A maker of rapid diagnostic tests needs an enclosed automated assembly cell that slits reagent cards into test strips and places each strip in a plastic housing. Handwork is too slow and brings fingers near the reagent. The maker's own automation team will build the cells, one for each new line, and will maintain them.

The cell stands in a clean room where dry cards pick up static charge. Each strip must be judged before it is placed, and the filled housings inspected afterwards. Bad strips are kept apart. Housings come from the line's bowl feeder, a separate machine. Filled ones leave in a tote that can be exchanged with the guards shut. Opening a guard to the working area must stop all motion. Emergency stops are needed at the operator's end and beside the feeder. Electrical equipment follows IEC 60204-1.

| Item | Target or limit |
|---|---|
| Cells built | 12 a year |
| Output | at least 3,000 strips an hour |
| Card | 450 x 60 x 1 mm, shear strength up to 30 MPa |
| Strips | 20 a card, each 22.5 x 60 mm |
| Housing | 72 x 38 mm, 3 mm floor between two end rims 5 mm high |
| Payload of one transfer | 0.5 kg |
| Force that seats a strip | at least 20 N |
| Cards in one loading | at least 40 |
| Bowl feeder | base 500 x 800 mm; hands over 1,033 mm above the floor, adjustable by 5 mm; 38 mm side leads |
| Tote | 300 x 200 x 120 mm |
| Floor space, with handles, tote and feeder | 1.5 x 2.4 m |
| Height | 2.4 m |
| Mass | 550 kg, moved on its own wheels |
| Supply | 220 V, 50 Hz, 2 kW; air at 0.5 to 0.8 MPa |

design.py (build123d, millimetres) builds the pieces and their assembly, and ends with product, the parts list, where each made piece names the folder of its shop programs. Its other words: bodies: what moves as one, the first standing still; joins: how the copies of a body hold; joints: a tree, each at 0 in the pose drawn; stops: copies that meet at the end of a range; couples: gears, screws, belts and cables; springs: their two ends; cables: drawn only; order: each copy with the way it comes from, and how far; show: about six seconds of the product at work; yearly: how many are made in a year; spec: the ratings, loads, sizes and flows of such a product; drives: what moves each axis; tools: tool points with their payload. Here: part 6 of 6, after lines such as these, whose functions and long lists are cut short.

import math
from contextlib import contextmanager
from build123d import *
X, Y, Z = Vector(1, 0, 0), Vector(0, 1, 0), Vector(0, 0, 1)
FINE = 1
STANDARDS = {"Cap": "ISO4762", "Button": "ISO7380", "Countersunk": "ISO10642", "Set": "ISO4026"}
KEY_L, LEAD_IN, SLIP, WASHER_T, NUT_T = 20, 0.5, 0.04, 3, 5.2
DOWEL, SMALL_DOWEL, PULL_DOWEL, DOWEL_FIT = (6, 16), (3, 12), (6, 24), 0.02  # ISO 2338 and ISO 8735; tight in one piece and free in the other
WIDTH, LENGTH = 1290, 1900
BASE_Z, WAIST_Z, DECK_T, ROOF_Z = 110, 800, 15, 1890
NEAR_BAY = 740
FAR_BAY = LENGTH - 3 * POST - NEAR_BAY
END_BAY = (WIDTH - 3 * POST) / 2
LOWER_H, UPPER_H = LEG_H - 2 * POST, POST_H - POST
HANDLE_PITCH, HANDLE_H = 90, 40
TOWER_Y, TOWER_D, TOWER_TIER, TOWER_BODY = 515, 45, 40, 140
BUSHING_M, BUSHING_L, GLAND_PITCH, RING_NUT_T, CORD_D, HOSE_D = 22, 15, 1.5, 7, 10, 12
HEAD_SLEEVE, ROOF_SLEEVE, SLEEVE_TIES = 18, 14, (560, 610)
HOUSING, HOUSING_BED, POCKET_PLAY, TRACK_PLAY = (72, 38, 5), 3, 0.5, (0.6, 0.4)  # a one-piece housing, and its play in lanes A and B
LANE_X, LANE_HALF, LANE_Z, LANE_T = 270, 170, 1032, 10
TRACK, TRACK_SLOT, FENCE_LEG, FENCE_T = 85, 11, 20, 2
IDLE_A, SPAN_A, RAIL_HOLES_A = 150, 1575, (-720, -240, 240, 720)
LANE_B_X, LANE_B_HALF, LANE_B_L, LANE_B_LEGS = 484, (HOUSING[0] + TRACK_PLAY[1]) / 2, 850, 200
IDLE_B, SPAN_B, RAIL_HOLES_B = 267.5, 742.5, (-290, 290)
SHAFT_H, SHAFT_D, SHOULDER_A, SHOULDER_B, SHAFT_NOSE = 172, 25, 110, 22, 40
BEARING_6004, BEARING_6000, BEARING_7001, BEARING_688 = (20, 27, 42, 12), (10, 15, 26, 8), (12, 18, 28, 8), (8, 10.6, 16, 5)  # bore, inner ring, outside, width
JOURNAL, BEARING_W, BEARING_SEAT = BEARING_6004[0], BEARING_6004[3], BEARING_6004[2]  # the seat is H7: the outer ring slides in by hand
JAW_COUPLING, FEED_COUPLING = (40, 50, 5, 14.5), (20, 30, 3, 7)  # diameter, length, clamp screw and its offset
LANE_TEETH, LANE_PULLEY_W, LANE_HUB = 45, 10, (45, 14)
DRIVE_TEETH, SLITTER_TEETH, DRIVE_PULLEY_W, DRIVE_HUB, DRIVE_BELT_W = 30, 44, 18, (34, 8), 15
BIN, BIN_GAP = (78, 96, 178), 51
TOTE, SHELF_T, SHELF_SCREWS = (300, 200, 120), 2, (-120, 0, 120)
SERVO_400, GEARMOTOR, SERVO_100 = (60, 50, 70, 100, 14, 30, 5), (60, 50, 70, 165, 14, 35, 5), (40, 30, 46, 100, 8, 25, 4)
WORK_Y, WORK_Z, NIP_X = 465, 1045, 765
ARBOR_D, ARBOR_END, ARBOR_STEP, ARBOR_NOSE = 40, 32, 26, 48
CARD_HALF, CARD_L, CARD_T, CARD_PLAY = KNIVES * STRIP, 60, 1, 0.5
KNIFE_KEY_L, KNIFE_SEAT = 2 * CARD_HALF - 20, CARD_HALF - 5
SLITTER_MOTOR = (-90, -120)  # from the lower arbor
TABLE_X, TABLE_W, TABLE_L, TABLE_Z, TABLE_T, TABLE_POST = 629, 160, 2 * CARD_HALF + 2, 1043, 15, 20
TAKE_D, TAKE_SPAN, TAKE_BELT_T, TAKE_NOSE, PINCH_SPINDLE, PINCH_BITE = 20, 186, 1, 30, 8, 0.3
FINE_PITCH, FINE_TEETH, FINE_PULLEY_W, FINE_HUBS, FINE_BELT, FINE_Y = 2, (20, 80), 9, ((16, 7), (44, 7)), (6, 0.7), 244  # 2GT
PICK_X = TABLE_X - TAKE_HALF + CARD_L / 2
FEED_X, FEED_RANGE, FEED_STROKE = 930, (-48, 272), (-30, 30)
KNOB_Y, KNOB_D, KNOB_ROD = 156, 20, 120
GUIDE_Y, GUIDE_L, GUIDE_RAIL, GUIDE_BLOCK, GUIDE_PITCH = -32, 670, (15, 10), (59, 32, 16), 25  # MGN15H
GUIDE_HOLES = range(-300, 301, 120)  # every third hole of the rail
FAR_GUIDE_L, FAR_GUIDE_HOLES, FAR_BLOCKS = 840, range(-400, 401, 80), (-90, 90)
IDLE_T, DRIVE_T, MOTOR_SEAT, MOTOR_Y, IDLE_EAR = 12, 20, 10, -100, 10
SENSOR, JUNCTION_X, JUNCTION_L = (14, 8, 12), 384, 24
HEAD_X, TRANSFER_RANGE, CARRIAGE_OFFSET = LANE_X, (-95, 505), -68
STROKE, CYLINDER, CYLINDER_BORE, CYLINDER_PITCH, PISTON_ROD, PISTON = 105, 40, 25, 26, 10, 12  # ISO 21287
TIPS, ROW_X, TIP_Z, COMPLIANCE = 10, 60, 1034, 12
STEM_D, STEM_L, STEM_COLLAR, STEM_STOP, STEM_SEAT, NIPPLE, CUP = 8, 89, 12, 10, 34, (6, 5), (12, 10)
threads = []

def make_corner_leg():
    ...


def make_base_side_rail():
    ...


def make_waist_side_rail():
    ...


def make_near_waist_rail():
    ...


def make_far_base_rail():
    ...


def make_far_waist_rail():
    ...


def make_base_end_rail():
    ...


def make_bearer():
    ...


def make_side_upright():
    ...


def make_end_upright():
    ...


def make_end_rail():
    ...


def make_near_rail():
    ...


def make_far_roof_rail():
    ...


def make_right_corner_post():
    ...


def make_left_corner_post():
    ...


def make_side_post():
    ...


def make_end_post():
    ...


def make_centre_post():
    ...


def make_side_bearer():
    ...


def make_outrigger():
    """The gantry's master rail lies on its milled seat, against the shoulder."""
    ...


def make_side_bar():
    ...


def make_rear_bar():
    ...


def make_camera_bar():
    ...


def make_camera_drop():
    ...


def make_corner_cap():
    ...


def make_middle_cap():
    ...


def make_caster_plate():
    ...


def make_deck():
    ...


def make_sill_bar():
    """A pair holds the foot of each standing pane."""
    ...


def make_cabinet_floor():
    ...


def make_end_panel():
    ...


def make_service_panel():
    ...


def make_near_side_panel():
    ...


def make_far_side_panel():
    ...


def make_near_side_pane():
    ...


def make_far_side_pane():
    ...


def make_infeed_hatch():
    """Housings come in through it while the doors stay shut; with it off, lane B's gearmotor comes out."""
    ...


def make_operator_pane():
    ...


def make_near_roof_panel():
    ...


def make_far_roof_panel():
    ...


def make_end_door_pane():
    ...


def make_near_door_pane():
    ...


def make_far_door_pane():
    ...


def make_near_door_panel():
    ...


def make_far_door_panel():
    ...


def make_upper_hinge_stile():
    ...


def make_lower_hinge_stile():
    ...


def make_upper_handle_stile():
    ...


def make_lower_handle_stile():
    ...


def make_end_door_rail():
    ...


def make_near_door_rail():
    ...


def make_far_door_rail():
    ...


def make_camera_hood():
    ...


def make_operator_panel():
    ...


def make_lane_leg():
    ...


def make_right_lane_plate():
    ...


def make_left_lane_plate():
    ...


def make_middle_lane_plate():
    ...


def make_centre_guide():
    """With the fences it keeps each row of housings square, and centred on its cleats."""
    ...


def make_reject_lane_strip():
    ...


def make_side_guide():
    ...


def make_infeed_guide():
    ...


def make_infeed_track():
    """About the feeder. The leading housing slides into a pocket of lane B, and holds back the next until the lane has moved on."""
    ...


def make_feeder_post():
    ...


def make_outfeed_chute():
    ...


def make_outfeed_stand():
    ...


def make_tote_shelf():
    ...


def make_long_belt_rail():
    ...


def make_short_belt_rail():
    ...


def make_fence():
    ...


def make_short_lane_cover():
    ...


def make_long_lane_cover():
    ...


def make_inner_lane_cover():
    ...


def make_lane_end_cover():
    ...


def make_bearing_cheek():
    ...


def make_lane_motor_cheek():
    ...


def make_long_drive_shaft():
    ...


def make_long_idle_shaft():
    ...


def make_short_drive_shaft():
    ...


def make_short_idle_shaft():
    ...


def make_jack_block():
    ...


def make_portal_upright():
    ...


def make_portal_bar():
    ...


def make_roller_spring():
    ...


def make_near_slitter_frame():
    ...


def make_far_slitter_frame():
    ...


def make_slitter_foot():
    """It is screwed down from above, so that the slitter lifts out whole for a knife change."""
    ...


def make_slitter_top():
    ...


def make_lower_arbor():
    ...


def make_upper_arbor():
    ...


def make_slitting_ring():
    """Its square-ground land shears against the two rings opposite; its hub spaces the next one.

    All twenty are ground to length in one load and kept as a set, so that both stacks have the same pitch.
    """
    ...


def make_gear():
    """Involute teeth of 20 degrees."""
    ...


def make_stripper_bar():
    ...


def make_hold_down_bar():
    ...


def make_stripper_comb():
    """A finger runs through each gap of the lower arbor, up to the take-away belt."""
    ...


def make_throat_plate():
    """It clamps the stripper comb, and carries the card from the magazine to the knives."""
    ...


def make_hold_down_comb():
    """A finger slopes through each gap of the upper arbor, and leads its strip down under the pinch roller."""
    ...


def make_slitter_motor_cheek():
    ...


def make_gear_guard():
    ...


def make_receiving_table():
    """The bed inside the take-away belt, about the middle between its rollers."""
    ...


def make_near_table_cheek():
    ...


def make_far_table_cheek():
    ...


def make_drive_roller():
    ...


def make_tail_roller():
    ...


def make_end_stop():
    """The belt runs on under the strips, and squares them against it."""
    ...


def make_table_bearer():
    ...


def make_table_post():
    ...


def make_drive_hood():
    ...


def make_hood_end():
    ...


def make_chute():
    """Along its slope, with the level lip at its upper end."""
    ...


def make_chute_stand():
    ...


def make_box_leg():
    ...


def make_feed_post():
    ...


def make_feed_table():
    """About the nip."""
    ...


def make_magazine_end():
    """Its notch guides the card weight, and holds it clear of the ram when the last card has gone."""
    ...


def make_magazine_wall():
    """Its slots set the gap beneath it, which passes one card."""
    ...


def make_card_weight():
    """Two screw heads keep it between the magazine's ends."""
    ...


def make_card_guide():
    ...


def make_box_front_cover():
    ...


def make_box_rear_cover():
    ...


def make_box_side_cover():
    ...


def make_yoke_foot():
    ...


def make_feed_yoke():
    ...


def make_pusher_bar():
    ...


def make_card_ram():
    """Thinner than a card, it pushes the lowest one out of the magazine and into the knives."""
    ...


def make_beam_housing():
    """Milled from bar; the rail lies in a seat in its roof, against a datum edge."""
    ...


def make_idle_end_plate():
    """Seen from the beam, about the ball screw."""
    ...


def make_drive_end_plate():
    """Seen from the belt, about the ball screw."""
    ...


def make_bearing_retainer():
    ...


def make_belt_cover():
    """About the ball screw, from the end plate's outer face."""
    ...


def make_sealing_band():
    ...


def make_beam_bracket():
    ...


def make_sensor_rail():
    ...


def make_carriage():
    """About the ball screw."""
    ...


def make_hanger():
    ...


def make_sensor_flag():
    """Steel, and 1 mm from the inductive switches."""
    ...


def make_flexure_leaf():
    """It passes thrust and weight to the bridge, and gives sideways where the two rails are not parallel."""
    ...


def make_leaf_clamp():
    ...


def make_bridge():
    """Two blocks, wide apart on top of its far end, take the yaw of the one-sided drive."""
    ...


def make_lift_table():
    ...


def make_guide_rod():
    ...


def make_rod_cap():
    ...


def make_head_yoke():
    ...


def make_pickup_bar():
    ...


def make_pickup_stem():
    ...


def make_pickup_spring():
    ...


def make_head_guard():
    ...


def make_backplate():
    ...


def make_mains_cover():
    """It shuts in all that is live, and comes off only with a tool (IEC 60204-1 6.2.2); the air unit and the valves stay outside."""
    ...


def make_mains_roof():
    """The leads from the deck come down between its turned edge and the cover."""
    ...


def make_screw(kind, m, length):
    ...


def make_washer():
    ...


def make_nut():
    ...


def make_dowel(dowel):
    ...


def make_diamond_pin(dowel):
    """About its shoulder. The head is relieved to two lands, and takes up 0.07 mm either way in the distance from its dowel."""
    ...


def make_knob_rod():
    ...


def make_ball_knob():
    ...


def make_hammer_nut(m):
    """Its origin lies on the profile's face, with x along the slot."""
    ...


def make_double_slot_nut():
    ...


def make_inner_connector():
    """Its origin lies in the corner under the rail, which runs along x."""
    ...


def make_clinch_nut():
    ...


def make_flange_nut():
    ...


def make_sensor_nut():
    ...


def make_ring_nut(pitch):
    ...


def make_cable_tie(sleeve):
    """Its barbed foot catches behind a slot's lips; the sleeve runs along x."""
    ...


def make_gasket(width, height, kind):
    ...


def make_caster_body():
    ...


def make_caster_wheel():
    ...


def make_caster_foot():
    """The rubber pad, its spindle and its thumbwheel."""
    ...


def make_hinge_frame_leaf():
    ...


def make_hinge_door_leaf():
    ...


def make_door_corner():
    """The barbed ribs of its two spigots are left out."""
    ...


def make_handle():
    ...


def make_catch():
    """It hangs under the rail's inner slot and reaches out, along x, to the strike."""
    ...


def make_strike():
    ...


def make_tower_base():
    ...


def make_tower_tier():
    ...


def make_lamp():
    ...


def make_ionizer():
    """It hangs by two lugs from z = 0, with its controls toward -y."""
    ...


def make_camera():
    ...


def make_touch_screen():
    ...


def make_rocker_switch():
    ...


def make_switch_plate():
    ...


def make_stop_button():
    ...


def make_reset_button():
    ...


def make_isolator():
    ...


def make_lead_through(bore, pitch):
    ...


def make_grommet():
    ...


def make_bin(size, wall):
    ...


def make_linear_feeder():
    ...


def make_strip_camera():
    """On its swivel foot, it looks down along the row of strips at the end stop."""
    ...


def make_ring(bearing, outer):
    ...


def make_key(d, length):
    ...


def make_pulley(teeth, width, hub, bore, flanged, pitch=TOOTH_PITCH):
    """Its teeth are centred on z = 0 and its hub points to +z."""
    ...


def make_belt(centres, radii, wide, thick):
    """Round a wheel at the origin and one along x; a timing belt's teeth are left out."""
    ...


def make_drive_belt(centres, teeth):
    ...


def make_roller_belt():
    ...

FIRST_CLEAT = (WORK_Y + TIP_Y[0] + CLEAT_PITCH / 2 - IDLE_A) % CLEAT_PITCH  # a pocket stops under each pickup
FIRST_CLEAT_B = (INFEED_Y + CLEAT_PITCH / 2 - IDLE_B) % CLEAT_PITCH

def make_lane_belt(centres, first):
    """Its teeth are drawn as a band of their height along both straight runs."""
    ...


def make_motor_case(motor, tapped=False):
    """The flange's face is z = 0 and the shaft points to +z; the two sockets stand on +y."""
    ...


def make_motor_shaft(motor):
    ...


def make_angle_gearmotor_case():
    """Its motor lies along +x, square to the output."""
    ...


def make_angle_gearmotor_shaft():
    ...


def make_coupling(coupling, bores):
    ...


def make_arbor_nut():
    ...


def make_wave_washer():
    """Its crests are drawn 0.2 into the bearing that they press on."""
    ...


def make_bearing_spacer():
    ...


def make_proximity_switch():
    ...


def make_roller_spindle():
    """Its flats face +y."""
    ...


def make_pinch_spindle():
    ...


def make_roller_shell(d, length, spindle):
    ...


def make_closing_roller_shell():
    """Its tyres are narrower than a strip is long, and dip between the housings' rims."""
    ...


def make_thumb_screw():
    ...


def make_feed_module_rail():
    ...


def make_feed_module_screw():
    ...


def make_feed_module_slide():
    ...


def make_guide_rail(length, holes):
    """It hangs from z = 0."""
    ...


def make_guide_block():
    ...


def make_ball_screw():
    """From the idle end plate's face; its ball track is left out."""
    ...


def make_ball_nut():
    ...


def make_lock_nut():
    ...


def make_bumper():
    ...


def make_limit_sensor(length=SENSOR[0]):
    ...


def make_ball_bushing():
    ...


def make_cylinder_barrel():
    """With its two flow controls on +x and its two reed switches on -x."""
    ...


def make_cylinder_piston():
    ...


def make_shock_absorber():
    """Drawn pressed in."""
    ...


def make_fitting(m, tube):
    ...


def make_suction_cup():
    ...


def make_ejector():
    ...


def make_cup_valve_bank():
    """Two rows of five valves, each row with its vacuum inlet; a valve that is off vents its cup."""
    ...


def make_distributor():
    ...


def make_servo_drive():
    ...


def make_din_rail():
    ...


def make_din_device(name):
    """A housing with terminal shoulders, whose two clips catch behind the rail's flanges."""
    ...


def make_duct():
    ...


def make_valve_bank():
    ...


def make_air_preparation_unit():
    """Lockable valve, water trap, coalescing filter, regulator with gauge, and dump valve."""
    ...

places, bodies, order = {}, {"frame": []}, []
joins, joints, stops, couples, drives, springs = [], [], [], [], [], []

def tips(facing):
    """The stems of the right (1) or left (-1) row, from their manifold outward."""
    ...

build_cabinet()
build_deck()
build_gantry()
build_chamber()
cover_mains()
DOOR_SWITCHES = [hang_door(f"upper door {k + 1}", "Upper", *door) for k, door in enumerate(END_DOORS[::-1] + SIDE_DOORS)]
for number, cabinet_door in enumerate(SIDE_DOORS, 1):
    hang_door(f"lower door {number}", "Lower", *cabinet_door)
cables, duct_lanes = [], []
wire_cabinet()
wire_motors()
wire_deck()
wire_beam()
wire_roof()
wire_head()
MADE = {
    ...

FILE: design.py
    ("aluminium 6061-T6", "aluminium"): (
        "Corner cap", "Middle cap", "Caster plate", "Deck", "Lane leg", "Left lane plate", "Middle lane plate", "Right lane plate", "Reject lane strip", "Long belt rail",
        "Short belt rail", "Bearing cheek", "Lane motor cheek", "Jack block", "Portal upright", "Portal bar", "Near slitter frame", "Far slitter frame", "Slitter top",
        "Stripper bar", "Hold down bar", "Slitter motor cheek", "Receiving table", "Table post", "Hood end", "Chute stand", "Feed post", "Feed table", "Card guide",
        "Yoke foot", "Feed yoke", "Pusher bar", "Idle end plate", "Drive end plate", "Sensor rail", "Carriage", "Hanger", "Bridge", "Lift table", "Rod cap", "Head yoke",
        "Pickup bar", "Head guard", "Box leg", "Beam bracket", "Sill bar", "Outrigger", "Beam housing", "Slitter foot", "Near table cheek", "Far table cheek", "Table bearer",
        "Magazine end", "Card weight", "Infeed track", "Feeder post", "Outfeed stand"),
    ("aluminium 5052-H32", "black anodised aluminium"): ("Operator panel",),
    ("aluminium 5052-H32", "aluminium"): ("Cabinet floor", "Belt cover", "Centre guide", "Infeed hatch"),
    ("acrylic", "clear"): ("Near side pane", "Far side pane", "Operator pane", "End door pane", "Near door pane", "Far door pane"),
    ("ABS", "#dcded6 plastic"): ("End panel", "Service panel", "Near side panel", "Far side panel", "Near roof panel", "Far roof panel", "Near door panel", "Far door panel"),
    ("stainless steel 304", "stainless steel"): (
        "Short lane cover", "Long lane cover", "Inner lane cover", "Lane end cover", "Stripper comb", "Hold down comb", "Gear guard", "Chute", "Card ram",
        "Bearing retainer", "Sealing band", "Pickup spring", "Roller spring", "Throat plate", "End stop", "Magazine wall", "Side guide", "Infeed guide", "Outfeed chute",
        "Tote shelf", "Leaf clamp"),
    ("stainless steel 303", "stainless steel"): ("Pickup stem", "Drive roller", "Tail roller"),
    ("stainless spring steel 301", "stainless steel"): ("Flexure leaf",),
    ("mild steel S235", "zinc steel"): ("Sensor flag",),
    ("steel DC01", "white paint"): ("Camera hood", "Drive hood", "Box front cover", "Box rear cover", "Box side cover"),
    ("galvanised steel DX51D", "zinc steel"): ("Backplate", "Mains cover", "Mains roof"),
    ("steel C45", "steel"): ("Long drive shaft", "Long idle shaft", "Short drive shaft", "Short idle shaft", "Lower arbor", "Upper arbor", "Gear"),
    ("tool steel O1", "steel"): ("Slitting ring",),
    ("hardened shaft steel", "steel"): ("Guide rod",),  # bought ground to g6
}

CASTER, DOOR_HINGE, SIGNAL_TOWER = "levelling caster 60S, M12 stem, 250 kg", "profile hinge 48 x 50", "signal tower 45 mm, three LED tiers and buzzer, 24 V 5 W"
GEARED_SERVO = "AC servo motor 220 V 400 W with 17-bit encoder and 10:1 planetary reducer"
TRANSFER_SERVO, FEED_SERVO = (f"AC servo motor 220 V {watts} W with 17-bit absolute encoder" for watts in (400, 100))
FEED_MODULE, BALL_SCREW = "ball screw module 60 wide, lead 10, stroke 320", "ball screw 16 x 20 with flanged nut and machined ends"
AIR_CYLINDER = f"compact air cylinder ISO 21287, {CYLINDER_BORE} x {STROKE} with long rod, reed switches and pilot check flow controls"
ROLLER, PINCH_ROLLER = "idler roller 40 x 236 with two rubber tyres 50 x 56 and cross-tapped spindle", "foam rubber idler roller 20 x 450 with tapped spindle"
BLACK, GREY, WHITE = "black plastic", "#8d9196 plastic", "white plastic"
GASKETS = {"End panel": (END_BAY, LOWER_H, "framed"), "Near panel": (NEAR_BAY, LOWER_H, "framed"), "Far panel": (FAR_BAY, LOWER_H, "framed"),
           "Near roof": (END_BAY, NEAR_BAY, "framed"), "Far roof": (END_BAY, FAR_BAY, "framed"),
           "Rear pane": (END_BAY, UPPER_H, "standing"), "Near pane": (NEAR_BAY, UPPER_H, "standing"), "Far pane": (FAR_BAY, UPPER_H, "standing")}

# Name: what is bought, finish, grams
BOUGHT = {
    "Caster body": (CASTER, "#e6e2d2 paint", 620), "Caster wheel": (CASTER, BLACK, 70), "Caster foot": (CASTER, "#4a2c26 plastic", 160),
    "Hinge frame leaf": (DOOR_HINGE, "black paint", 45), "Hinge door leaf": (DOOR_HINGE, "black paint", 35),
    "Handle": ("bow handle, 90 mm pitch, M6 inserts", BLACK, 40), "Door corner": ("ribbed press-in corner connector for 30 x 20 door profile", "#b4b4b0 plastic", 30),
    "Door switch": ("coded magnetic safety switch with 40 N holding magnet, two channels, 24 V", BLACK, 60), "Switch magnet": ("coded actuator for the safety switch", "steel", 14),
    "Door catch": ("magnetic catch for slot 8, 40 N", BLACK, 45), "Strike": ("strike plate for the magnetic catch", "zinc steel", 14),

    "Hammer nut M6": ("serrated hammer nut M6 for slot 8", "zinc steel", 4), "Hammer nut M4": ("hammer nut M4 for slot 8", "zinc steel", 5),
    "Double slot nut": ("double sliding nut M5 for slot 8", "zinc steel", 26), "Washer": ("hardened washer DIN 6340, 6.4 x 17 x 3", "zinc steel", 5),
    "Inner connector": ("inner corner connector for slot 8", "zinc steel", 24), "Flange nut": ("serrated flange nut DIN 6923 M5", "zinc steel", 2),
    "Ring nut": ("panel nut M22x1", BLACK, 3), "Gland nut": ("gland lock nut M22x1.5", BLACK, 3), "Bearing spacer": ("bearing spacer 20 x 26 x 10", "steel", 17),
    "Cable tie": ("snap-in cable tie for slot 8, bundles to 20 mm", BLACK, 1), "Small cable tie": ("snap-in cable tie for slot 8, bundles to 15 mm", WHITE, 1),
    **{f"{name} gasket": (f"EPDM slot gasket, cut for {wide:g} x {high:g}" + ", its top strip with a sponge lip" * (kind == "standing"), "grey rubber", round((wide + high) / 60))
       for name, (wide, high, kind) in GASKETS.items()},
    "Grommet": ("snap bushing for a 30 mm hole", "black rubber", 6), "Reject bin": ("stainless steel bin, 1.2 litres", "stainless steel", 480),
    "Tower base": (SIGNAL_TOWER, "#c9c9c4 plastic", 230), "Green tier": (SIGNAL_TOWER, "#1f9a4d plastic", 40), "Amber tier": (SIGNAL_TOWER, "#e39a1c plastic", 40), "Red tier": (SIGNAL_TOWER, "#c4202c plastic", 40),
    "Lamp": ("LED batten 600 mm, 24 V 8 W", "#f3efff plastic", 140), "Ionizer": ("overhead ionizing blower, two fans, 24 V 24 W", "white paint", 4800),
    "Camera": ("vision sensor with stand-offs, 24 V 8 W", "#f08a24 paint", 550), "Strip camera": ("compact vision sensor with swivel foot, 24 V 4 W", GREY, 110),
    "Linear feeder": ("piezo linear feeder with built-in controller, 24 V 10 W", "aluminium", 1400), "Housing sensor": ("miniature diffuse photoelectric switch, 30 mm range, 24 V", BLACK, 5),
    "Tote": ("conductive tote 300 x 200 x 120", BLACK, 420), "Ball knob": ("ball knob DIN 319, 20 x M6", "#c4202c plastic", 6),
    "Touch screen": ("touch screen 4.3 inch, 24 V 5 W", BLACK, 300), "Reset button": ("push button 22 mm, 24 V", "#1f5fbf plastic", 45),
    "Stop button": ("emergency stop button 22 mm, two break contacts", "#c4202c plastic", 70), "Isolator": ("lockable main switch for four-hole mounting, two poles, 250 V 25 A", "#e0b81c plastic", 160),
    "Mains gland": ("cable gland M22x1.5 with cord grip, 7 to 12 mm", BLACK, 15), "Air inlet": ("bulkhead push-in union M22x1 for 12 mm tube", GREY, 25),
    "Rocker switch": ("rocker switch 22 x 28, 250 V 16 A", "#a3202a plastic", 15), "Switch plate": ("snap-in setting plate for feed speed and card count, 24 V", "#3a3a3c plastic", 110),
    "Gearmotor case": (GEARED_SERVO, "black paint", 2000), "Gearmotor shaft": (GEARED_SERVO, "steel", 500),
    "Angle gearmotor case": (f"{GEARED_SERVO}, right-angle", "black paint", 2300), "Angle gearmotor shaft": (f"{GEARED_SERVO}, right-angle", "steel", 200),
    "Transfer servo case": (TRANSFER_SERVO, "black paint", 1000), "Transfer servo shaft": (TRANSFER_SERVO, "steel", 350),
    "Feed servo case": (FEED_SERVO, "black paint", 400), "Feed servo shaft": (FEED_SERVO, "steel", 100),
    "Feed module rail": (FEED_MODULE, "blackened steel", 2900), "Feed module screw": (FEED_MODULE, "steel", 350), "Feed module slide": (FEED_MODULE, "steel", 400),
    "Ball screw": (BALL_SCREW, "steel", 1050), "Ball nut": (BALL_SCREW, "steel", 230), "Lock nut": ("bearing lock nut M12x1", "blackened steel", 9),
    "Guide rail": ("linear guide rail MGN15, 670 long", "steel", 700), "Long guide rail": ("linear guide rail MGN15, 840 long", "steel", 880), "Guide block": ("linear guide block MGN15H", "steel", 92),
    "Bearing 7001 inner ring": ("angular contact ball bearing 7001, 12 x 28 x 8", "steel", 8), "Bearing 7001 outer ring": ("angular contact ball bearing 7001, 12 x 28 x 8", "steel", 14),
    "Ball bushing": ("piloted flanged linear ball bushing LMHP12UU", "steel", 68), "Bumper": ("urethane bumper 10 x 5 with M4 stud", "black rubber", 2),
    "Jaw coupling": ("clamping jaw coupling 40 x 50, bores 20 and 14", "aluminium", 140), "Feed coupling": ("clamping disc coupling 20 x 30, bores 8", "aluminium", 22),
    "Lane pulley": ("timing pulley 45-5M, bore 25 with keyway and one tapped side hole", "aluminium", 140), "Motor pulley": ("timing pulley 30-5M-15, bore 14 with keyway", "aluminium", 85),
    "Arbor pulley": ("timing pulley 44-5M-15, bore 20 with keyway", "aluminium", 170), "Screw pulley": ("timing pulley 30-5M-15, bore 10 with keyway", "aluminium", 90),
    "Transfer belt": ("timing belt 350-5M-15", "black rubber", 20), "Slitter belt": ("steel-corded polyurethane timing belt 520-5M-15", "black rubber", 34),
    "Gearmotor pulley": ("timing pulley 44-5M-15, bore 14 with keyway", "aluminium", 180), "Roller belt": ("timing belt 204-2GT-6", "black rubber", 2),
    "Take-away pulley": ("timing pulley 80-2GT-6, bore 32", "aluminium", 42), "Roller pulley": ("timing pulley 20-2GT-6, bore 8", "aluminium", 5),
    "Take-away belt": ("endless elastic antistatic flat belt 428 x 450 x 1, shaft load 0.25 N/mm at 1% stretch", "white rubber", 220),
    "Pinch spindle": (PINCH_ROLLER, "stainless steel", 180), "Pinch roller": (PINCH_ROLLER, "grey rubber", 90),
    "Long cleated belt": ("steel-corded polyurethane timing belt 3375-5M-10 with 75 cleats and a pinned joint", "grey rubber", 360),
    "Short cleated belt": ("steel-corded polyurethane timing belt 1710-5M-10 with 38 cleats and a pinned joint", "grey rubber", 180),
    "Pulley key": ("parallel key DIN 6885 A 8 x 7 x 20", "steel", 8), "Hub key": ("parallel key DIN 6885 A 6 x 6 x 20", "steel", 5), "Arbor key": ("parallel key DIN 6885 A 12 x 8 x 430", "steel", 322),
    "Screw key": ("parallel key DIN 6885 A 3 x 3 x 20", "steel", 1.4), "Arbor nut": ("self-locking shaft nut M35x1.5", "blackened steel", 90), "Thumb screw": ("knurled thumb screw M5 x 16", "stainless steel", 18),
    "Wave washer": ("wave spring washer 41 x 34 for a 6004 bearing, 3.5 free, 120 N", "steel", 2), "Pull dowel": ("tapped dowel pin ISO 8735, 6 x 24", "steel", 5),
    "Diamond pin": ("hardened diamond locating pin, shank 4 m6 x 6, head 6 g6 x 9.5", "steel", 1.8), "Small diamond pin": ("hardened diamond locating pin, shank 4 m6 x 6, head 3 g6 x 6", "steel", 0.8),
    "Roller spindle": (ROLLER, "steel", 270), "Roller shell": (ROLLER, "grey rubber", 600),
    "Lane home sensor": ("inductive proximity switch M8x1, 2 mm range, 24 V", "stainless steel", 18), "Limit sensor": ("miniature inductive switch, 4 mm range, 24 V", WHITE, 5),
    "Sensor junction": ("three-way sensor cable junction, 24 V", GREY, 5), "Roof distributor": ("ten-way distribution box, 24 V 8 A", WHITE, 90),
    "Head distributor": ("multi-coupling for four air tubes and six leads, 24 V", GREY, 110),
    "Cylinder barrel": (AIR_CYLINDER, "aluminium", 400), "Cylinder piston": (AIR_CYLINDER, "chrome", 120), "Shock absorber": ("shock absorber M10x1 with lock nut", "blackened steel", 32),
    "Fitting M5": ("push-in fitting M5 for 4 mm tube", "nickel", 4), "Fitting M8": ("push-in fitting M8 for 6 mm tube", "nickel", 8),
    "Suction cup": ("conductive silicone suction cup 12 mm", "black rubber", 1), "Ejector": ("two-port vacuum ejector with filter and vacuum switch, 24 V", GREY, 95),
    "Cup valve bank": ("bank of ten miniature 3/2 vacuum valves with bus node, 24 V 6 W", "aluminium", 190),
    "Servo drive": ("servo drive 220 V 400 W, 8.4 A peak, with safe torque off", "#2d2f33 plastic", 1000), "Small servo drive": ("servo drive 220 V 100 W, 3 A peak, with safe torque off", "#2d2f33 plastic", 900),
    "DIN rail": ("mounting rail EN 60715 35 x 7.5", "zinc steel", 280), "Wiring duct": ("slotted wiring duct 44 x 60", GREY, 350),
    "Mains terminals": ("terminal blocks L, N, PE, 32 A", GREY, 60), "Breaker": ("circuit breaker, two poles, C16", WHITE, 220), "Mains filter": ("mains filter 250 V 16 A", "zinc steel", 450),
    "Branch fuses": ("six two-pole fuse terminals 250 V: four T 6.3 A, T 2 A and T 4 A", GREY, 220),
    "Contactor": ("contactor 18 A with 24 V coil", GREY, 380), "Power supply": ("power supply 220 V to 24 V 10 A", "aluminium", 1000), "Safety relay": ("two-channel safety relay with a door circuit and a stop circuit, 24 V", "#e0b81c plastic", 300),
    "PLC": ("PLC with five-axis motion bus, 24 inputs and 16 outputs, 24 V", "#2d2f33 plastic", 700), "Signal terminals": ("fused terminal blocks 24 V", GREY, 200),
    "Valve bank": ("bank of four 5/2 solenoid valves, the last with a vacuum ejector, 24 V", "aluminium", 800), "Air preparation unit": ("air preparation unit with lockable valve, filters, regulator and 24 V dump valve", GREY, 1400),
}

STANDARD_PARTS = {"Clinch nut": "CLINCH M4", "Sensor nut": "ISO4035 M8x1", "Nut M6": "ISO4032 M6", "Knob rod": f"ROD M6x{KNOB_ROD}",
                  "Dowel": "ISO2338 {}x{}".format(*DOWEL), "Small dowel": "ISO2338 {}x{}".format(*SMALL_DOWEL)}

bought_threads = {}


def copies(name, piece):
    """The piece at each of its places."""
    bought_threads[name] = threads[:]
    threads.clear()
    return [spot * piece for spot in places[name]]


def described(name):
    for (material, finish), names in MADE.items():
        if name in names:
            return {"folder": name.lower().replace(" ", "_"), "material": material, "finish": finish}
    if name in BOUGHT:
        return {**dict(zip(("bought", "finish", "grams"), BOUGHT[name])), "threads": bought_threads.get(name, []), **({"flexible": True} if name == "Wave washer" else {})}
    if name in STANDARD_PARTS:
        return {"bought": STANDARD_PARTS[name], "finish": "zinc steel"}
    kind, number, *rest = name.split()
    return {"bought": f"BEARING {number}"} if kind == "Bearing" else {"bought": f"{STANDARDS[kind]} {rest[0]}", "finish": "zinc steel"}


if __name__ == "__main__":
    assembly = Compound(children=[
        *copies("Corner leg", make_corner_leg()),  # Corner leg
        *copies("Caster plate", make_caster_plate()),  # Caster plate
        *copies("Caster body", make_caster_body()),  # Caster body
        *copies("Caster wheel", make_caster_wheel()),  # Caster wheel
        *copies("Caster foot", make_caster_foot()),  # Caster foot
        *copies("Base side rail", make_base_side_rail()),  # Base side rail
        *copies("Near rail", make_near_rail()),  # Near rail
        *copies("Far base rail", make_far_base_rail()),  # Far base rail
        *copies("End rail", make_end_rail()),  # End rail
        *copies("Side upright", make_side_upright()),  # Side upright
        *copies("Double slot nut", make_double_slot_nut()),  # Double slot nut
        *copies("Hammer nut M6", make_hammer_nut(6)),  # Hammer nut M6
        *copies("Cabinet floor", make_cabinet_floor()),  # Cabinet floor
        *copies("Near side panel", make_near_side_panel()),  # Near side panel
        *copies("Near panel gasket", make_gasket(*GASKETS["Near panel"])),  # Near panel gasket
        *copies("Far side panel", make_far_side_panel()),  # Far side panel
        *copies("Far panel gasket", make_gasket(*GASKETS["Far panel"])),  # Far panel gasket
        *copies("Stop button", make_stop_button()),  # Stop button
        *copies("Ring nut", make_ring_nut(FINE)),  # Ring nut
        *copies("Waist side rail", make_waist_side_rail()),  # Waist side rail
        *copies("Near waist rail", make_near_waist_rail()),  # Near waist rail
        *copies("Far waist rail", make_far_waist_rail()),  # Far waist rail
        *copies("Bearer", make_bearer()),  # Bearer
        *copies("Backplate", make_backplate()),  # Backplate
        *copies("Clinch nut", make_clinch_nut()),  # Clinch nut
        *copies("Servo drive", make_servo_drive()),  # Servo drive
        *copies("Small servo drive", make_servo_drive()),  # Small servo drive
        *copies("Wiring duct", make_duct()),  # Wiring duct
        *copies("Valve bank", make_valve_bank()),  # Valve bank
        *copies("Air preparation unit", make_air_preparation_unit()),  # Air preparation unit
        *copies("DIN rail", make_din_rail()),  # DIN rail
        *copies("Mains terminals", make_din_device("Mains terminals")),  # Mains terminals
        *copies("Breaker", make_din_device("Breaker")),  # Breaker
        *copies("Mains filter", make_din_device("Mains filter")),  # Mains filter
        *copies("Contactor", make_din_device("Contactor")),  # Contactor
        *copies("Branch fuses", make_din_device("Branch fuses")),  # Branch fuses
        *copies("Power supply", make_din_device("Power supply")),  # Power supply
        *copies("Safety relay", make_din_device("Safety relay")),  # Safety relay
        *copies("PLC", make_din_device("PLC")),  # PLC
        *copies("Signal terminals", make_din_device("Signal terminals")),  # Signal terminals
        *copies("Mains roof", make_mains_roof()),  # Mains roof
        *copies("Base end rail", make_base_end_rail()),  # Base end rail
        *copies("End upright", make_end_upright()),  # End upright
        *copies("End panel", make_end_panel()),  # End panel
        *copies("End panel gasket", make_gasket(*GASKETS["End panel"])),  # End panel gasket
        *copies("Inner connector", make_inner_connector()),  # Inner connector
        *copies("Service panel", make_service_panel()),  # Service panel
        *copies("Isolator", make_isolator()),  # Isolator
        *copies("Mains gland", make_lead_through(CORD_D, GLAND_PITCH)),  # Mains gland
        *copies("Gland nut", make_ring_nut(GLAND_PITCH)),  # Gland nut
        *copies("Air inlet", make_lead_through(HOSE_D, FINE)),  # Air inlet
        *copies("Flange nut", make_flange_nut()),  # Flange nut
        *copies("Washer", make_washer()),  # Washer
        *copies("Deck", make_deck()),  # Deck
        *copies("Sill bar", make_sill_bar()),  # Sill bar
        *copies("Left corner post", make_left_corner_post()),  # Left corner post
        *copies("Right corner post", make_right_corner_post()),  # Right corner post
        *copies("Centre post", make_centre_post()),  # Centre post
        *copies("End post", make_end_post()),  # End post
        *copies("Side post", make_side_post()),  # Side post
        *copies("Grommet", make_grommet()),  # Grommet
        *copies("Dowel", make_dowel(DOWEL)),  # Dowel
        *copies("Diamond pin", make_diamond_pin(DOWEL)),  # Diamond pin
        *copies("Long drive shaft", make_long_drive_shaft()),  # Long drive shaft
        *copies("Pulley key", make_key(SHAFT_D, KEY_L)),  # Pulley key
        *copies("Lane pulley", make_pulley(LANE_TEETH, LANE_PULLEY_W, LANE_HUB, SHAFT_D, False)),  # Lane pulley
        *copies("Bearing 6004 inner ring", make_ring(BEARING_6004, False)),  # Bearing 6004 inner ring
        *copies("Bearing 6004 outer ring", make_ring(BEARING_6004, True)),  # Bearing 6004 outer ring
        *copies("Bearing cheek", make_bearing_cheek()),  # Bearing cheek
        *copies("Lane home sensor", make_proximity_switch()),  # Lane home sensor
        *copies("Sensor nut", make_sensor_nut()),  # Sensor nut
        *copies("Jaw coupling", make_coupling(JAW_COUPLING, (JOURNAL, GEARMOTOR[4]))),  # Jaw coupling
        *copies("Lane motor cheek", make_lane_motor_cheek()),  # Lane motor cheek
        *copies("Gearmotor case", make_motor_case(GEARMOTOR, tapped=True)),  # Gearmotor case
        *copies("Gearmotor shaft", make_motor_shaft(GEARMOTOR)),  # Gearmotor shaft
        *copies("Long idle shaft", make_long_idle_shaft()),  # Long idle shaft
        *copies("Jack block", make_jack_block()),  # Jack block
        *copies("Nut M6", make_nut()),  # Nut M6
        *copies("Long cleated belt", make_lane_belt(SPAN_A, FIRST_CLEAT)),  # Long cleated belt
        *copies("Lane leg", make_lane_leg()),  # Lane leg
        *copies("Inner lane cover", make_inner_lane_cover()),  # Inner lane cover
        *copies("Lane end cover", make_lane_end_cover()),  # Lane end cover
        *copies("Long belt rail", make_long_belt_rail()),  # Long belt rail
        *copies("Left lane plate", make_left_lane_plate()),  # Left lane plate
        *copies("Middle lane plate", make_middle_lane_plate()),  # Middle lane plate
        *copies("Right lane plate", make_right_lane_plate()),  # Right lane plate
        *copies("Fence", make_fence()),  # Fence
        *copies("Centre guide", make_centre_guide()),  # Centre guide
        *copies("Roller spindle", make_roller_spindle()),  # Roller spindle
        *copies("Roller shell", make_closing_roller_shell()),  # Roller shell
        *copies("Portal upright", make_portal_upright()),  # Portal upright
        *copies("Roller spring", make_roller_spring()),  # Roller spring
        *copies("Portal bar", make_portal_bar()),  # Portal bar
        *copies("Short lane cover", make_short_lane_cover()),  # Short lane cover
        *copies("Long lane cover", make_long_lane_cover()),  # Long lane cover
        *copies("Outfeed stand", make_outfeed_stand()),  # Outfeed stand
        *copies("Housing sensor", make_limit_sensor()),  # Housing sensor
        *copies("Short drive shaft", make_short_drive_shaft()),  # Short drive shaft
        *copies("Angle gearmotor case", make_angle_gearmotor_case()),  # Angle gearmotor case
        *copies("Angle gearmotor shaft", make_angle_gearmotor_shaft()),  # Angle gearmotor shaft
        *copies("Short idle shaft", make_short_idle_shaft()),  # Short idle shaft
        *copies("Short cleated belt", make_lane_belt(SPAN_B, FIRST_CLEAT_B)),  # Short cleated belt
        *copies("Short belt rail", make_short_belt_rail()),  # Short belt rail
        *copies("Reject lane strip", make_reject_lane_strip()),  # Reject lane strip
        *copies("Side guide", make_side_guide()),  # Side guide
        *copies("Infeed guide", make_infeed_guide()),  # Infeed guide
        *copies("Feeder post", make_feeder_post()),  # Feeder post
        *copies("Linear feeder", make_linear_feeder()),  # Linear feeder
        *copies("Feed module rail", make_feed_module_rail()),  # Feed module rail
        *copies("Feed module screw", make_feed_module_screw()),  # Feed module screw
        *copies("Feed module slide", make_feed_module_slide()),  # Feed module slide
        *copies("Feed coupling", make_coupling(FEED_COUPLING, (SERVO_100[4], SERVO_100[4]))),  # Feed coupling
        *copies("Feed servo case", make_motor_case(SERVO_100)),  # Feed servo case
        *copies("Feed servo shaft", make_motor_shaft(SERVO_100)),  # Feed servo shaft
        *copies("Limit sensor", make_limit_sensor()),  # Limit sensor
        *copies("Yoke foot", make_yoke_foot()),  # Yoke foot
        *copies("Feed yoke", make_feed_yoke()),  # Feed yoke
        *copies("Slitter motor cheek", make_slitter_motor_cheek()),  # Slitter motor cheek
        *copies("Table post", make_table_post()),  # Table post
        *copies("Table bearer", make_table_bearer()),  # Table bearer
        *copies("Receiving table", make_receiving_table()),  # Receiving table
        *copies("Tail roller", make_tail_roller()),  # Tail roller
        *copies("Bearing 688 inner ring", make_ring(BEARING_688, False)),  # Bearing 688 inner ring
        *copies("Bearing 688 outer ring", make_ring(BEARING_688, True)),  # Bearing 688 outer ring
        *copies("Drive roller", make_drive_roller()),  # Drive roller
        *copies("Take-away belt", make_belt(TAKE_SPAN, [TAKE_D / 2] * 2, 2 * CARD_HALF, TAKE_BELT_T)),  # Take-away belt
        *copies("Pinch spindle", make_pinch_spindle()),  # Pinch spindle
        *copies("Pinch roller", make_roller_shell(TAKE_D, 2 * CARD_HALF, PINCH_SPINDLE)),  # Pinch roller
        *copies("Near table cheek", make_near_table_cheek()),  # Near table cheek
        *copies("Far table cheek", make_far_table_cheek()),  # Far table cheek
        *copies("End stop", make_end_stop()),  # End stop
        *copies("Roller pulley", make_pulley(FINE_TEETH[0], FINE_PULLEY_W, FINE_HUBS[0], BEARING_688[0], True, FINE_PITCH)),  # Roller pulley
        *copies("Lower arbor", make_lower_arbor()),  # Lower arbor
        *copies("Arbor key", make_key(ARBOR_D, KNIFE_KEY_L)),  # Arbor key
        *copies("Slitting ring", make_slitting_ring()),  # Slitting ring
        *copies("Arbor nut", make_arbor_nut()),  # Arbor nut
        *copies("Take-away pulley", make_pulley(FINE_TEETH[1], FINE_PULLEY_W, FINE_HUBS[1], ARBOR_END, True, FINE_PITCH)),  # Take-away pulley
        *copies("Bearing spacer", make_bearing_spacer()),  # Bearing spacer
        *copies("Hub key", make_key(JOURNAL, KEY_L)),  # Hub key
        *copies("Upper arbor", make_upper_arbor()),  # Upper arbor
        *copies("Stripper bar", make_stripper_bar()),  # Stripper bar
        *copies("Small dowel", make_dowel(SMALL_DOWEL)),  # Small dowel
        *copies("Small diamond pin", make_diamond_pin(SMALL_DOWEL)),  # Small diamond pin
        *copies("Stripper comb", make_stripper_comb()),  # Stripper comb
        *copies("Throat plate", make_throat_plate()),  # Throat plate
        *copies("Hold down bar", make_hold_down_bar()),  # Hold down bar
        *copies("Hold down comb", make_hold_down_comb()),  # Hold down comb
        *copies("Wave washer", make_wave_washer()),  # Wave washer
        *copies("Near slitter frame", make_near_slitter_frame()),  # Near slitter frame
        *copies("Slitter foot", make_slitter_foot()),  # Slitter foot
        *copies("Far slitter frame", make_far_slitter_frame()),  # Far slitter frame
        *copies("Gear", make_gear()),  # Gear
        *copies("Gear guard", make_gear_guard()),  # Gear guard
        *copies("Pull dowel", make_dowel(PULL_DOWEL)),  # Pull dowel
        *copies("Roller belt", make_roller_belt()),  # Roller belt
        *copies("Gearmotor pulley", make_pulley(SLITTER_TEETH, DRIVE_PULLEY_W, DRIVE_HUB, GEARMOTOR[4], True)),  # Gearmotor pulley
        *copies("Arbor pulley", make_pulley(SLITTER_TEETH, DRIVE_PULLEY_W, DRIVE_HUB, JOURNAL, True)),  # Arbor pulley
        *copies("Slitter belt", make_drive_belt(math.hypot(*SLITTER_MOTOR), SLITTER_TEETH)),  # Slitter belt
        *copies("Hood end", make_hood_end()),  # Hood end
        *copies("Drive hood", make_drive_hood()),  # Drive hood
        *copies("Chute stand", make_chute_stand()),  # Chute stand
        *copies("Chute", make_chute()),  # Chute
        *copies("Box leg", make_box_leg()),  # Box leg
        *copies("Feed post", make_feed_post()),  # Feed post
        *copies("Box front cover", make_box_front_cover()),  # Box front cover
        *copies("Box rear cover", make_box_rear_cover()),  # Box rear cover
        *copies("Box side cover", make_box_side_cover()),  # Box side cover
        *copies("Rocker switch", make_rocker_switch()),  # Rocker switch
        *copies("Switch plate", make_switch_plate()),  # Switch plate
        *copies("Feed table", make_feed_table()),  # Feed table
        *copies("Card guide", make_card_guide()),  # Card guide
        *copies("Thumb screw", make_thumb_screw()),  # Thumb screw
        *copies("Pusher bar", make_pusher_bar()),  # Pusher bar
        *copies("Card ram", make_card_ram()),  # Card ram
        *copies("Knob rod", make_knob_rod()),  # Knob rod
        *copies("Ball knob", make_ball_knob()),  # Ball knob
        *copies("Magazine end", make_magazine_end()),  # Magazine end
        *copies("Magazine wall", make_magazine_wall()),  # Magazine wall
        *copies("Card weight", make_card_weight()),  # Card weight
        *copies("Slitter top", make_slitter_top()),  # Slitter top
        *copies("Beam bracket", make_beam_bracket()),  # Beam bracket
        *copies("Beam housing", make_beam_housing()),  # Beam housing
        *copies("Guide rail", make_guide_rail(GUIDE_L, GUIDE_HOLES)),  # Guide rail
        *copies("Carriage", make_carriage()),  # Carriage
        *copies("Guide block", make_guide_block()),  # Guide block
        *copies("Ball screw", make_ball_screw()),  # Ball screw
        *copies("Ball nut", make_ball_nut()),  # Ball nut
        *copies("Bearing 6000 inner ring", make_ring(BEARING_6000, False)),  # Bearing 6000 inner ring
        *copies("Bearing 6000 outer ring", make_ring(BEARING_6000, True)),  # Bearing 6000 outer ring
        *copies("Idle end plate", make_idle_end_plate()),  # Idle end plate
        *copies("Bumper", make_bumper()),  # Bumper
        *copies("Drive end plate", make_drive_end_plate()),  # Drive end plate
        *copies("Bearing 7001 inner ring", make_ring(BEARING_7001, False)),  # Bearing 7001 inner ring
        *copies("Bearing 7001 outer ring", make_ring(BEARING_7001, True)),  # Bearing 7001 outer ring
        *copies("Bearing retainer", make_bearing_retainer()),  # Bearing retainer
        *copies("Lock nut", make_lock_nut()),  # Lock nut
        *copies("Screw key", make_key(BEARING_6000[0], KEY_L)),  # Screw key
        *copies("Transfer servo case", make_motor_case(SERVO_400)),  # Transfer servo case
        *copies("Transfer servo shaft", make_motor_shaft(SERVO_400)),  # Transfer servo shaft
        *copies("Motor pulley", make_pulley(DRIVE_TEETH, DRIVE_PULLEY_W, DRIVE_HUB, GEARMOTOR[4], True)),  # Motor pulley
        *copies("Screw pulley", make_pulley(DRIVE_TEETH, DRIVE_PULLEY_W, DRIVE_HUB, BEARING_6000[0], True)),  # Screw pulley
        *copies("Transfer belt", make_drive_belt(-MOTOR_Y, DRIVE_TEETH)),  # Transfer belt
        *copies("Belt cover", make_belt_cover()),  # Belt cover
        *copies("Sealing band", make_sealing_band()),  # Sealing band
        *copies("Fitting M8", make_fitting(8, 6)),  # Fitting M8
        *copies("Sensor rail", make_sensor_rail()),  # Sensor rail
        *copies("Sensor junction", make_limit_sensor(JUNCTION_L)),  # Sensor junction
        *copies("Hanger", make_hanger()),  # Hanger
        *copies("Flexure leaf", make_flexure_leaf()),  # Flexure leaf
        *copies("Leaf clamp", make_leaf_clamp()),  # Leaf clamp
        *copies("Sensor flag", make_sensor_flag()),  # Sensor flag
        *copies("Outrigger", make_outrigger()),  # Outrigger
        *copies("Long guide rail", make_guide_rail(FAR_GUIDE_L, FAR_GUIDE_HOLES)),  # Long guide rail
        *copies("Strip camera", make_strip_camera()),  # Strip camera
        *copies("Bridge", make_bridge()),  # Bridge
        *copies("Ball bushing", make_ball_bushing()),  # Ball bushing
        *copies("Cylinder barrel", make_cylinder_barrel()),  # Cylinder barrel
        *copies("Cylinder piston", make_cylinder_piston()),  # Cylinder piston
        *copies("Shock absorber", make_shock_absorber()),  # Shock absorber
        *copies("Ejector", make_ejector()),  # Ejector
        *copies("Head distributor", make_distributor()),  # Head distributor
        *copies("Pickup bar", make_pickup_bar()),  # Pickup bar
        *copies("Pickup spring", make_pickup_spring()),  # Pickup spring
        *copies("Pickup stem", make_pickup_stem()),  # Pickup stem
        *copies("Fitting M5", make_fitting(5, 4)),  # Fitting M5
        *copies("Suction cup", make_suction_cup()),  # Suction cup
        *copies("Head yoke", make_head_yoke()),  # Head yoke
        *copies("Lift table", make_lift_table()),  # Lift table
        *copies("Head guard", make_head_guard()),  # Head guard
        *copies("Cup valve bank", make_cup_valve_bank()),  # Cup valve bank
        *copies("Guide rod", make_guide_rod()),  # Guide rod
        *copies("Rod cap", make_rod_cap()),  # Rod cap
        *copies("Side bearer", make_side_bearer()),  # Side bearer
        *copies("Small cable tie", make_cable_tie(ROOF_SLEEVE)),  # Small cable tie
        *copies("Reject bin", make_bin(BIN, 1)),  # Reject bin
        *copies("Camera drop", make_camera_drop()),  # Camera drop
        *copies("Camera hood", make_camera_hood()),  # Camera hood
        *copies("Camera", make_camera()),  # Camera
        *copies("Camera bar", make_camera_bar()),  # Camera bar
        *copies("Side bar", make_side_bar()),  # Side bar
        *copies("Cable tie", make_cable_tie(HEAD_SLEEVE)),  # Cable tie
        *copies("Ionizer", make_ionizer()),  # Ionizer
        *copies("Rear bar", make_rear_bar()),  # Rear bar
        *copies("Operator panel", make_operator_panel()),  # Operator panel
        *copies("Touch screen", make_touch_screen()),  # Touch screen
        *copies("Reset button", make_reset_button()),  # Reset button
        *copies("Operator pane", make_operator_pane()),  # Operator pane
        *copies("Rear pane gasket", make_gasket(*GASKETS["Rear pane"])),  # Rear pane gasket
        *copies("Near side pane", make_near_side_pane()),  # Near side pane
        *copies("Near pane gasket", make_gasket(*GASKETS["Near pane"])),  # Near pane gasket
        *copies("Far side pane", make_far_side_pane()),  # Far side pane
        *copies("Far pane gasket", make_gasket(*GASKETS["Far pane"])),  # Far pane gasket
        *copies("Infeed track", make_infeed_track()),  # Infeed track
        *copies("Infeed hatch", make_infeed_hatch()),  # Infeed hatch
        *copies("Tote shelf", make_tote_shelf()),  # Tote shelf
        *copies("Outfeed chute", make_outfeed_chute()),  # Outfeed chute
        *copies("Tote", make_bin(TOTE, 2.5)),  # Tote
        *copies("Hammer nut M4", make_hammer_nut(4)),  # Hammer nut M4
        *copies("Roof distributor", make_distributor()),  # Roof distributor
        *copies("Near roof panel", make_near_roof_panel()),  # Near roof panel
        *copies("Near roof gasket", make_gasket(*GASKETS["Near roof"])),  # Near roof gasket
        *copies("Lamp", make_lamp()),  # Lamp
        *copies("Far roof panel", make_far_roof_panel()),  # Far roof panel
        *copies("Far roof gasket", make_gasket(*GASKETS["Far roof"])),  # Far roof gasket
        *copies("Far roof rail", make_far_roof_rail()),  # Far roof rail
        *copies("Corner cap", make_corner_cap()),  # Corner cap
        *copies("Middle cap", make_middle_cap()),  # Middle cap
        *copies("Tower base", make_tower_base()),  # Tower base
        *copies("Green tier", make_tower_tier()),  # Green tier
        *copies("Amber tier", make_tower_tier()),  # Amber tier
        *copies("Red tier", make_tower_tier()),  # Red tier
        *copies("Mains cover", make_mains_cover()),  # Mains cover
        *copies("Door switch", make_catch()),  # Door switch
        *copies("End door rail", make_end_door_rail()),  # End door rail
        *copies("Door corner", make_door_corner()),  # Door corner
        *copies("Upper hinge stile", make_upper_hinge_stile()),  # Upper hinge stile
        *copies("Upper handle stile", make_upper_handle_stile()),  # Upper handle stile
        *copies("End door pane", make_end_door_pane()),  # End door pane
        *copies("Handle", make_handle()),  # Handle
        *copies("Switch magnet", make_strike()),  # Switch magnet
        *copies("Hinge door leaf", make_hinge_door_leaf()),  # Hinge door leaf
        *copies("Hinge frame leaf", make_hinge_frame_leaf()),  # Hinge frame leaf
        *copies("Near door rail", make_near_door_rail()),  # Near door rail
        *copies("Near door pane", make_near_door_pane()),  # Near door pane
        *copies("Far door rail", make_far_door_rail()),  # Far door rail
        *copies("Far door pane", make_far_door_pane()),  # Far door pane
        *copies("Door catch", make_catch()),  # Door catch
        *copies("Lower hinge stile", make_lower_hinge_stile()),  # Lower hinge stile
        *copies("Lower handle stile", make_lower_handle_stile()),  # Lower handle stile
        *copies("Near door panel", make_near_door_panel()),  # Near door panel
        *copies("Strike", make_strike()),  # Strike
        *copies("Far door panel", make_far_door_panel()),  # Far door panel
        *copies("Button screw M3x16", make_screw("Button", 3, 16)),  # Button screw M3x16
        *copies("Button screw M3x8", make_screw("Button", 3, 8)),  # Button screw M3x8

        *copies("Button screw M4x10", make_screw("Button", 4, 10)),  # Button screw M4x10
        *copies("Button screw M4x8", make_screw("Button", 4, 8)),  # Button screw M4x8
        *copies("Button screw M5x12", make_screw("Button", 5, 12)),  # Button screw M5x12
        *copies("Button screw M5x16", make_screw("Button", 5, 16)),  # Button screw M5x16
        *copies("Button screw M5x20", make_screw("Button", 5, 20)),  # Button screw M5x20
        *copies("Button screw M6x10", make_screw("Button", 6, 10)),  # Button screw M6x10
        *copies("Button screw M6x12", make_screw("Button", 6, 12)),  # Button screw M6x12
        *copies("Button screw M6x30", make_screw("Button", 6, 30)),  # Button screw M6x30
        *copies("Button screw M8x20", make_screw("Button", 8, 20)),  # Button screw M8x20
        *copies("Cap screw M3x12", make_screw("Cap", 3, 12)),  # Cap screw M3x12
        *copies("Cap screw M3x16", make_screw("Cap", 3, 16)),  # Cap screw M3x16
        *copies("Cap screw M3x18", make_screw("Cap", 3, 18)),  # Cap screw M3x18
        *copies("Cap screw M3x35", make_screw("Cap", 3, 35)),  # Cap screw M3x35
        *copies("Cap screw M3x8", make_screw("Cap", 3, 8)),  # Cap screw M3x8
        *copies("Cap screw M4x16", make_screw("Cap", 4, 16)),  # Cap screw M4x16
        *copies("Cap screw M4x30", make_screw("Cap", 4, 30)),  # Cap screw M4x30
        *copies("Cap screw M4x40", make_screw("Cap", 4, 40)),  # Cap screw M4x40
        *copies("Cap screw M4x8", make_screw("Cap", 4, 8)),  # Cap screw M4x8
        *copies("Cap screw M5x12", make_screw("Cap", 5, 12)),  # Cap screw M5x12
        *copies("Cap screw M5x16", make_screw("Cap", 5, 16)),  # Cap screw M5x16
        *copies("Cap screw M5x20", make_screw("Cap", 5, 20)),  # Cap screw M5x20
        *copies("Cap screw M5x25", make_screw("Cap", 5, 25)),  # Cap screw M5x25
        *copies("Cap screw M6x120", make_screw("Cap", 6, 120)),  # Cap screw M6x120
        *copies("Cap screw M6x16", make_screw("Cap", 6, 16)),  # Cap screw M6x16
        *copies("Cap screw M6x20", make_screw("Cap", 6, 20)),  # Cap screw M6x20
        *copies("Cap screw M6x25", make_screw("Cap", 6, 25)),  # Cap screw M6x25
        *copies("Cap screw M6x30", make_screw("Cap", 6, 30)),  # Cap screw M6x30
        *copies("Cap screw M6x50", make_screw("Cap", 6, 50)),  # Cap screw M6x50
        *copies("Countersunk screw M3x8", make_screw("Countersunk", 3, 8)),  # Countersunk screw M3x8
        *copies("Countersunk screw M4x12", make_screw("Countersunk", 4, 12)),  # Countersunk screw M4x12
        *copies("Countersunk screw M4x20", make_screw("Countersunk", 4, 20)),  # Countersunk screw M4x20
        *copies("Countersunk screw M5x12", make_screw("Countersunk", 5, 12)),  # Countersunk screw M5x12
        *copies("Countersunk screw M5x16", make_screw("Countersunk", 5, 16)),  # Countersunk screw M5x16
        *copies("Countersunk screw M5x20", make_screw("Countersunk", 5, 20)),  # Countersunk screw M5x20
        *copies("Countersunk screw M5x25", make_screw("Countersunk", 5, 25)),  # Countersunk screw M5x25
        *copies("Countersunk screw M6x16", make_screw("Countersunk", 6, 16)),  # Countersunk screw M6x16
        *copies("Countersunk screw M6x22", make_screw("Countersunk", 6, 22)),  # Countersunk screw M6x22
        *copies("Countersunk screw M6x25", make_screw("Countersunk", 6, 25)),  # Countersunk screw M6x25
        *copies("Countersunk screw M8x25", make_screw("Countersunk", 8, 25)),  # Countersunk screw M8x25
        *copies("Countersunk screw M8x30", make_screw("Countersunk", 8, 30)),  # Countersunk screw M8x30
        *copies("Set screw M4x4", make_screw("Set", 4, 4)),  # Set screw M4x4
        *copies("Set screw M4x6", make_screw("Set", 4, 6)),  # Set screw M4x6
        *copies("Set screw M6x8", make_screw("Set", 6, 8)),  # Set screw M6x8
    ])

# The magazine holds 48 cards. The line's bowl feeder, a machine of its own, docks at the infeed track, which fills lane B with housings.
# Each card is slit into twenty strips, which the take-away belt lays against the end stop, where the strip camera judges them.
# One row of cups after the other lifts a housing for each good strip from lane B to its track of lane A, and then presses the strips into them.
# Bad strips are let go over lane B, and ride to the bin. Lane A steps ten pockets on, under the camera and the closing roller, to the tote.
PICKUPS = [f"pickup {k + 1}" for k in range(2 * TIPS)]
LEFT_TRACK = LANE_X - TRACK


def left_row_over(x):
    return x + ROW_X - HEAD_X


def touch(left, right=TIP_Z):
    """Down until the two rows' cups stand on these heights, and up again."""
    pressed = {name: z - TIP_Z for z, row in ((right, PICKUPS[:TIPS]), (left, PICKUPS[TIPS:])) for name in row}
    return [{"move": {"lift": max(pressed.values())}, "seconds": 0.35}, {"move": {"lift": 0, **pressed}, "seconds": 0.1},
            {"move": {"lift": STROKE, **dict.fromkeys(pressed, 0)}, "seconds": 0.35}]


product = {
    "name": "Enclosed strip slitting and placing cell",
    "yearly": 12,
    "pieces": {name: described(name) for name in places},
    "bodies": bodies,
    "joins": joins,
    "joints": joints,
    "stops": stops,
    "couples": couples,
    "springs": springs,
    "drives": drives,
    "tools": [{"on": "Pickup bar-1", "at": [HEAD_X + ROW_X, WORK_Y, TIP_Z], "payload_kg": 0.5}],
    # Mains, 220 V 16 A, in 2.5 mm2: cord, gland, isolator, terminals, breaker, filter, both contactors, branch fuses; the 24 V supply's fuse is fed from the filter.
    # Each branch has its own fuses and a 3 x 0.75 mm2 lead: T 6.3 A for a 400 W drive, T 2 A for the 100 W drive, T 4 A for the 24 V supply.
    # Control, 24 V 10 A: supply, fused signal terminals; from there to PLC, safety relay, valves, feeder, lamps, ionizer, cameras, tower, touch screen and sensors (6 A in all).
    # Each servo has its own drive (8.4 A peak for 400 W, 3 A for 100 W), a 4 x 1 mm2 power cable and an encoder cable; the PLC commands the drives by bus.
    # The four stop buttons, the two reset buttons and the seven door switches go to the safety relay. A door brakes the drives, takes their torque off and dumps the air,
    # but leaves them on the mains; a stop button also drops the contactors.
    # The PLC switches the linear feeder through the relay's door contacts, so that an opened door cuts its 24 V too.
    # The left sleeve feeds the roof distributor: door switches, lamps, tower, ionizer and cameras. The right one feeds the head's: cylinder, ejectors and cup valves.
    # The beam's three sensors, the feed's two, the lanes' three, the feed box's switches, the touch screen and the valves go to the PLC.
    # Backplate, deck and frame each have an earth lead and screw of their own; the motors are earthed through their power cables.
    "cables": cables,
    "order": order,
    "show": [
        {"move": {"lift": STROKE, "feed": FEED_STROKE[1]}, "seconds": 0.35},
        {"move": {"feed": FEED_STROKE[0], "slitter": 100, "pinch roller": 420, "lane B": 288}, "seconds": 0.6},
        {"move": {"feed": 0, "slitter": 420, "pinch roller": 1764, "lane B": 720, "transfer": left_row_over(LANE_B_X)}, "seconds": 0.9},
        *touch(LANE_Z + HOUSING_BED, TABLE_Z),
        {"move": {"transfer": left_row_over(LEFT_TRACK)}, "seconds": 0.4},
        *touch(LANE_Z + HOUSING_BED),
        {"move": {"transfer": left_row_over(PICK_X)}, "seconds": 0.5},
        *touch(TABLE_Z + CARD_T, TABLE_Z),
        {"move": {"transfer": left_row_over(LEFT_TRACK)}, "seconds": 0.5},
        *touch(LANE_Z + HOUSING_BED + CARD_T),
        {"move": {"transfer": 0, "lane A": 720, "closing roller": 1030}, "seconds": 1.5},
    ],
    "spec": {"size": [WIDTH + HANDLE_H, None, ROOF_Z + TOWER_BODY + 3 * TOWER_TIER], "grams": 450000, "volts": 220, "watts": 2000,  # the mass is an estimate
             "flows": [{"of": "air", "bar": 0.6, "in": tips(1)[0] + Z, "out": tips(1)[0] + Z * (STEM_L + 2), "bore": 2}]},  # 0.6 bar of vacuum, not pressure
}
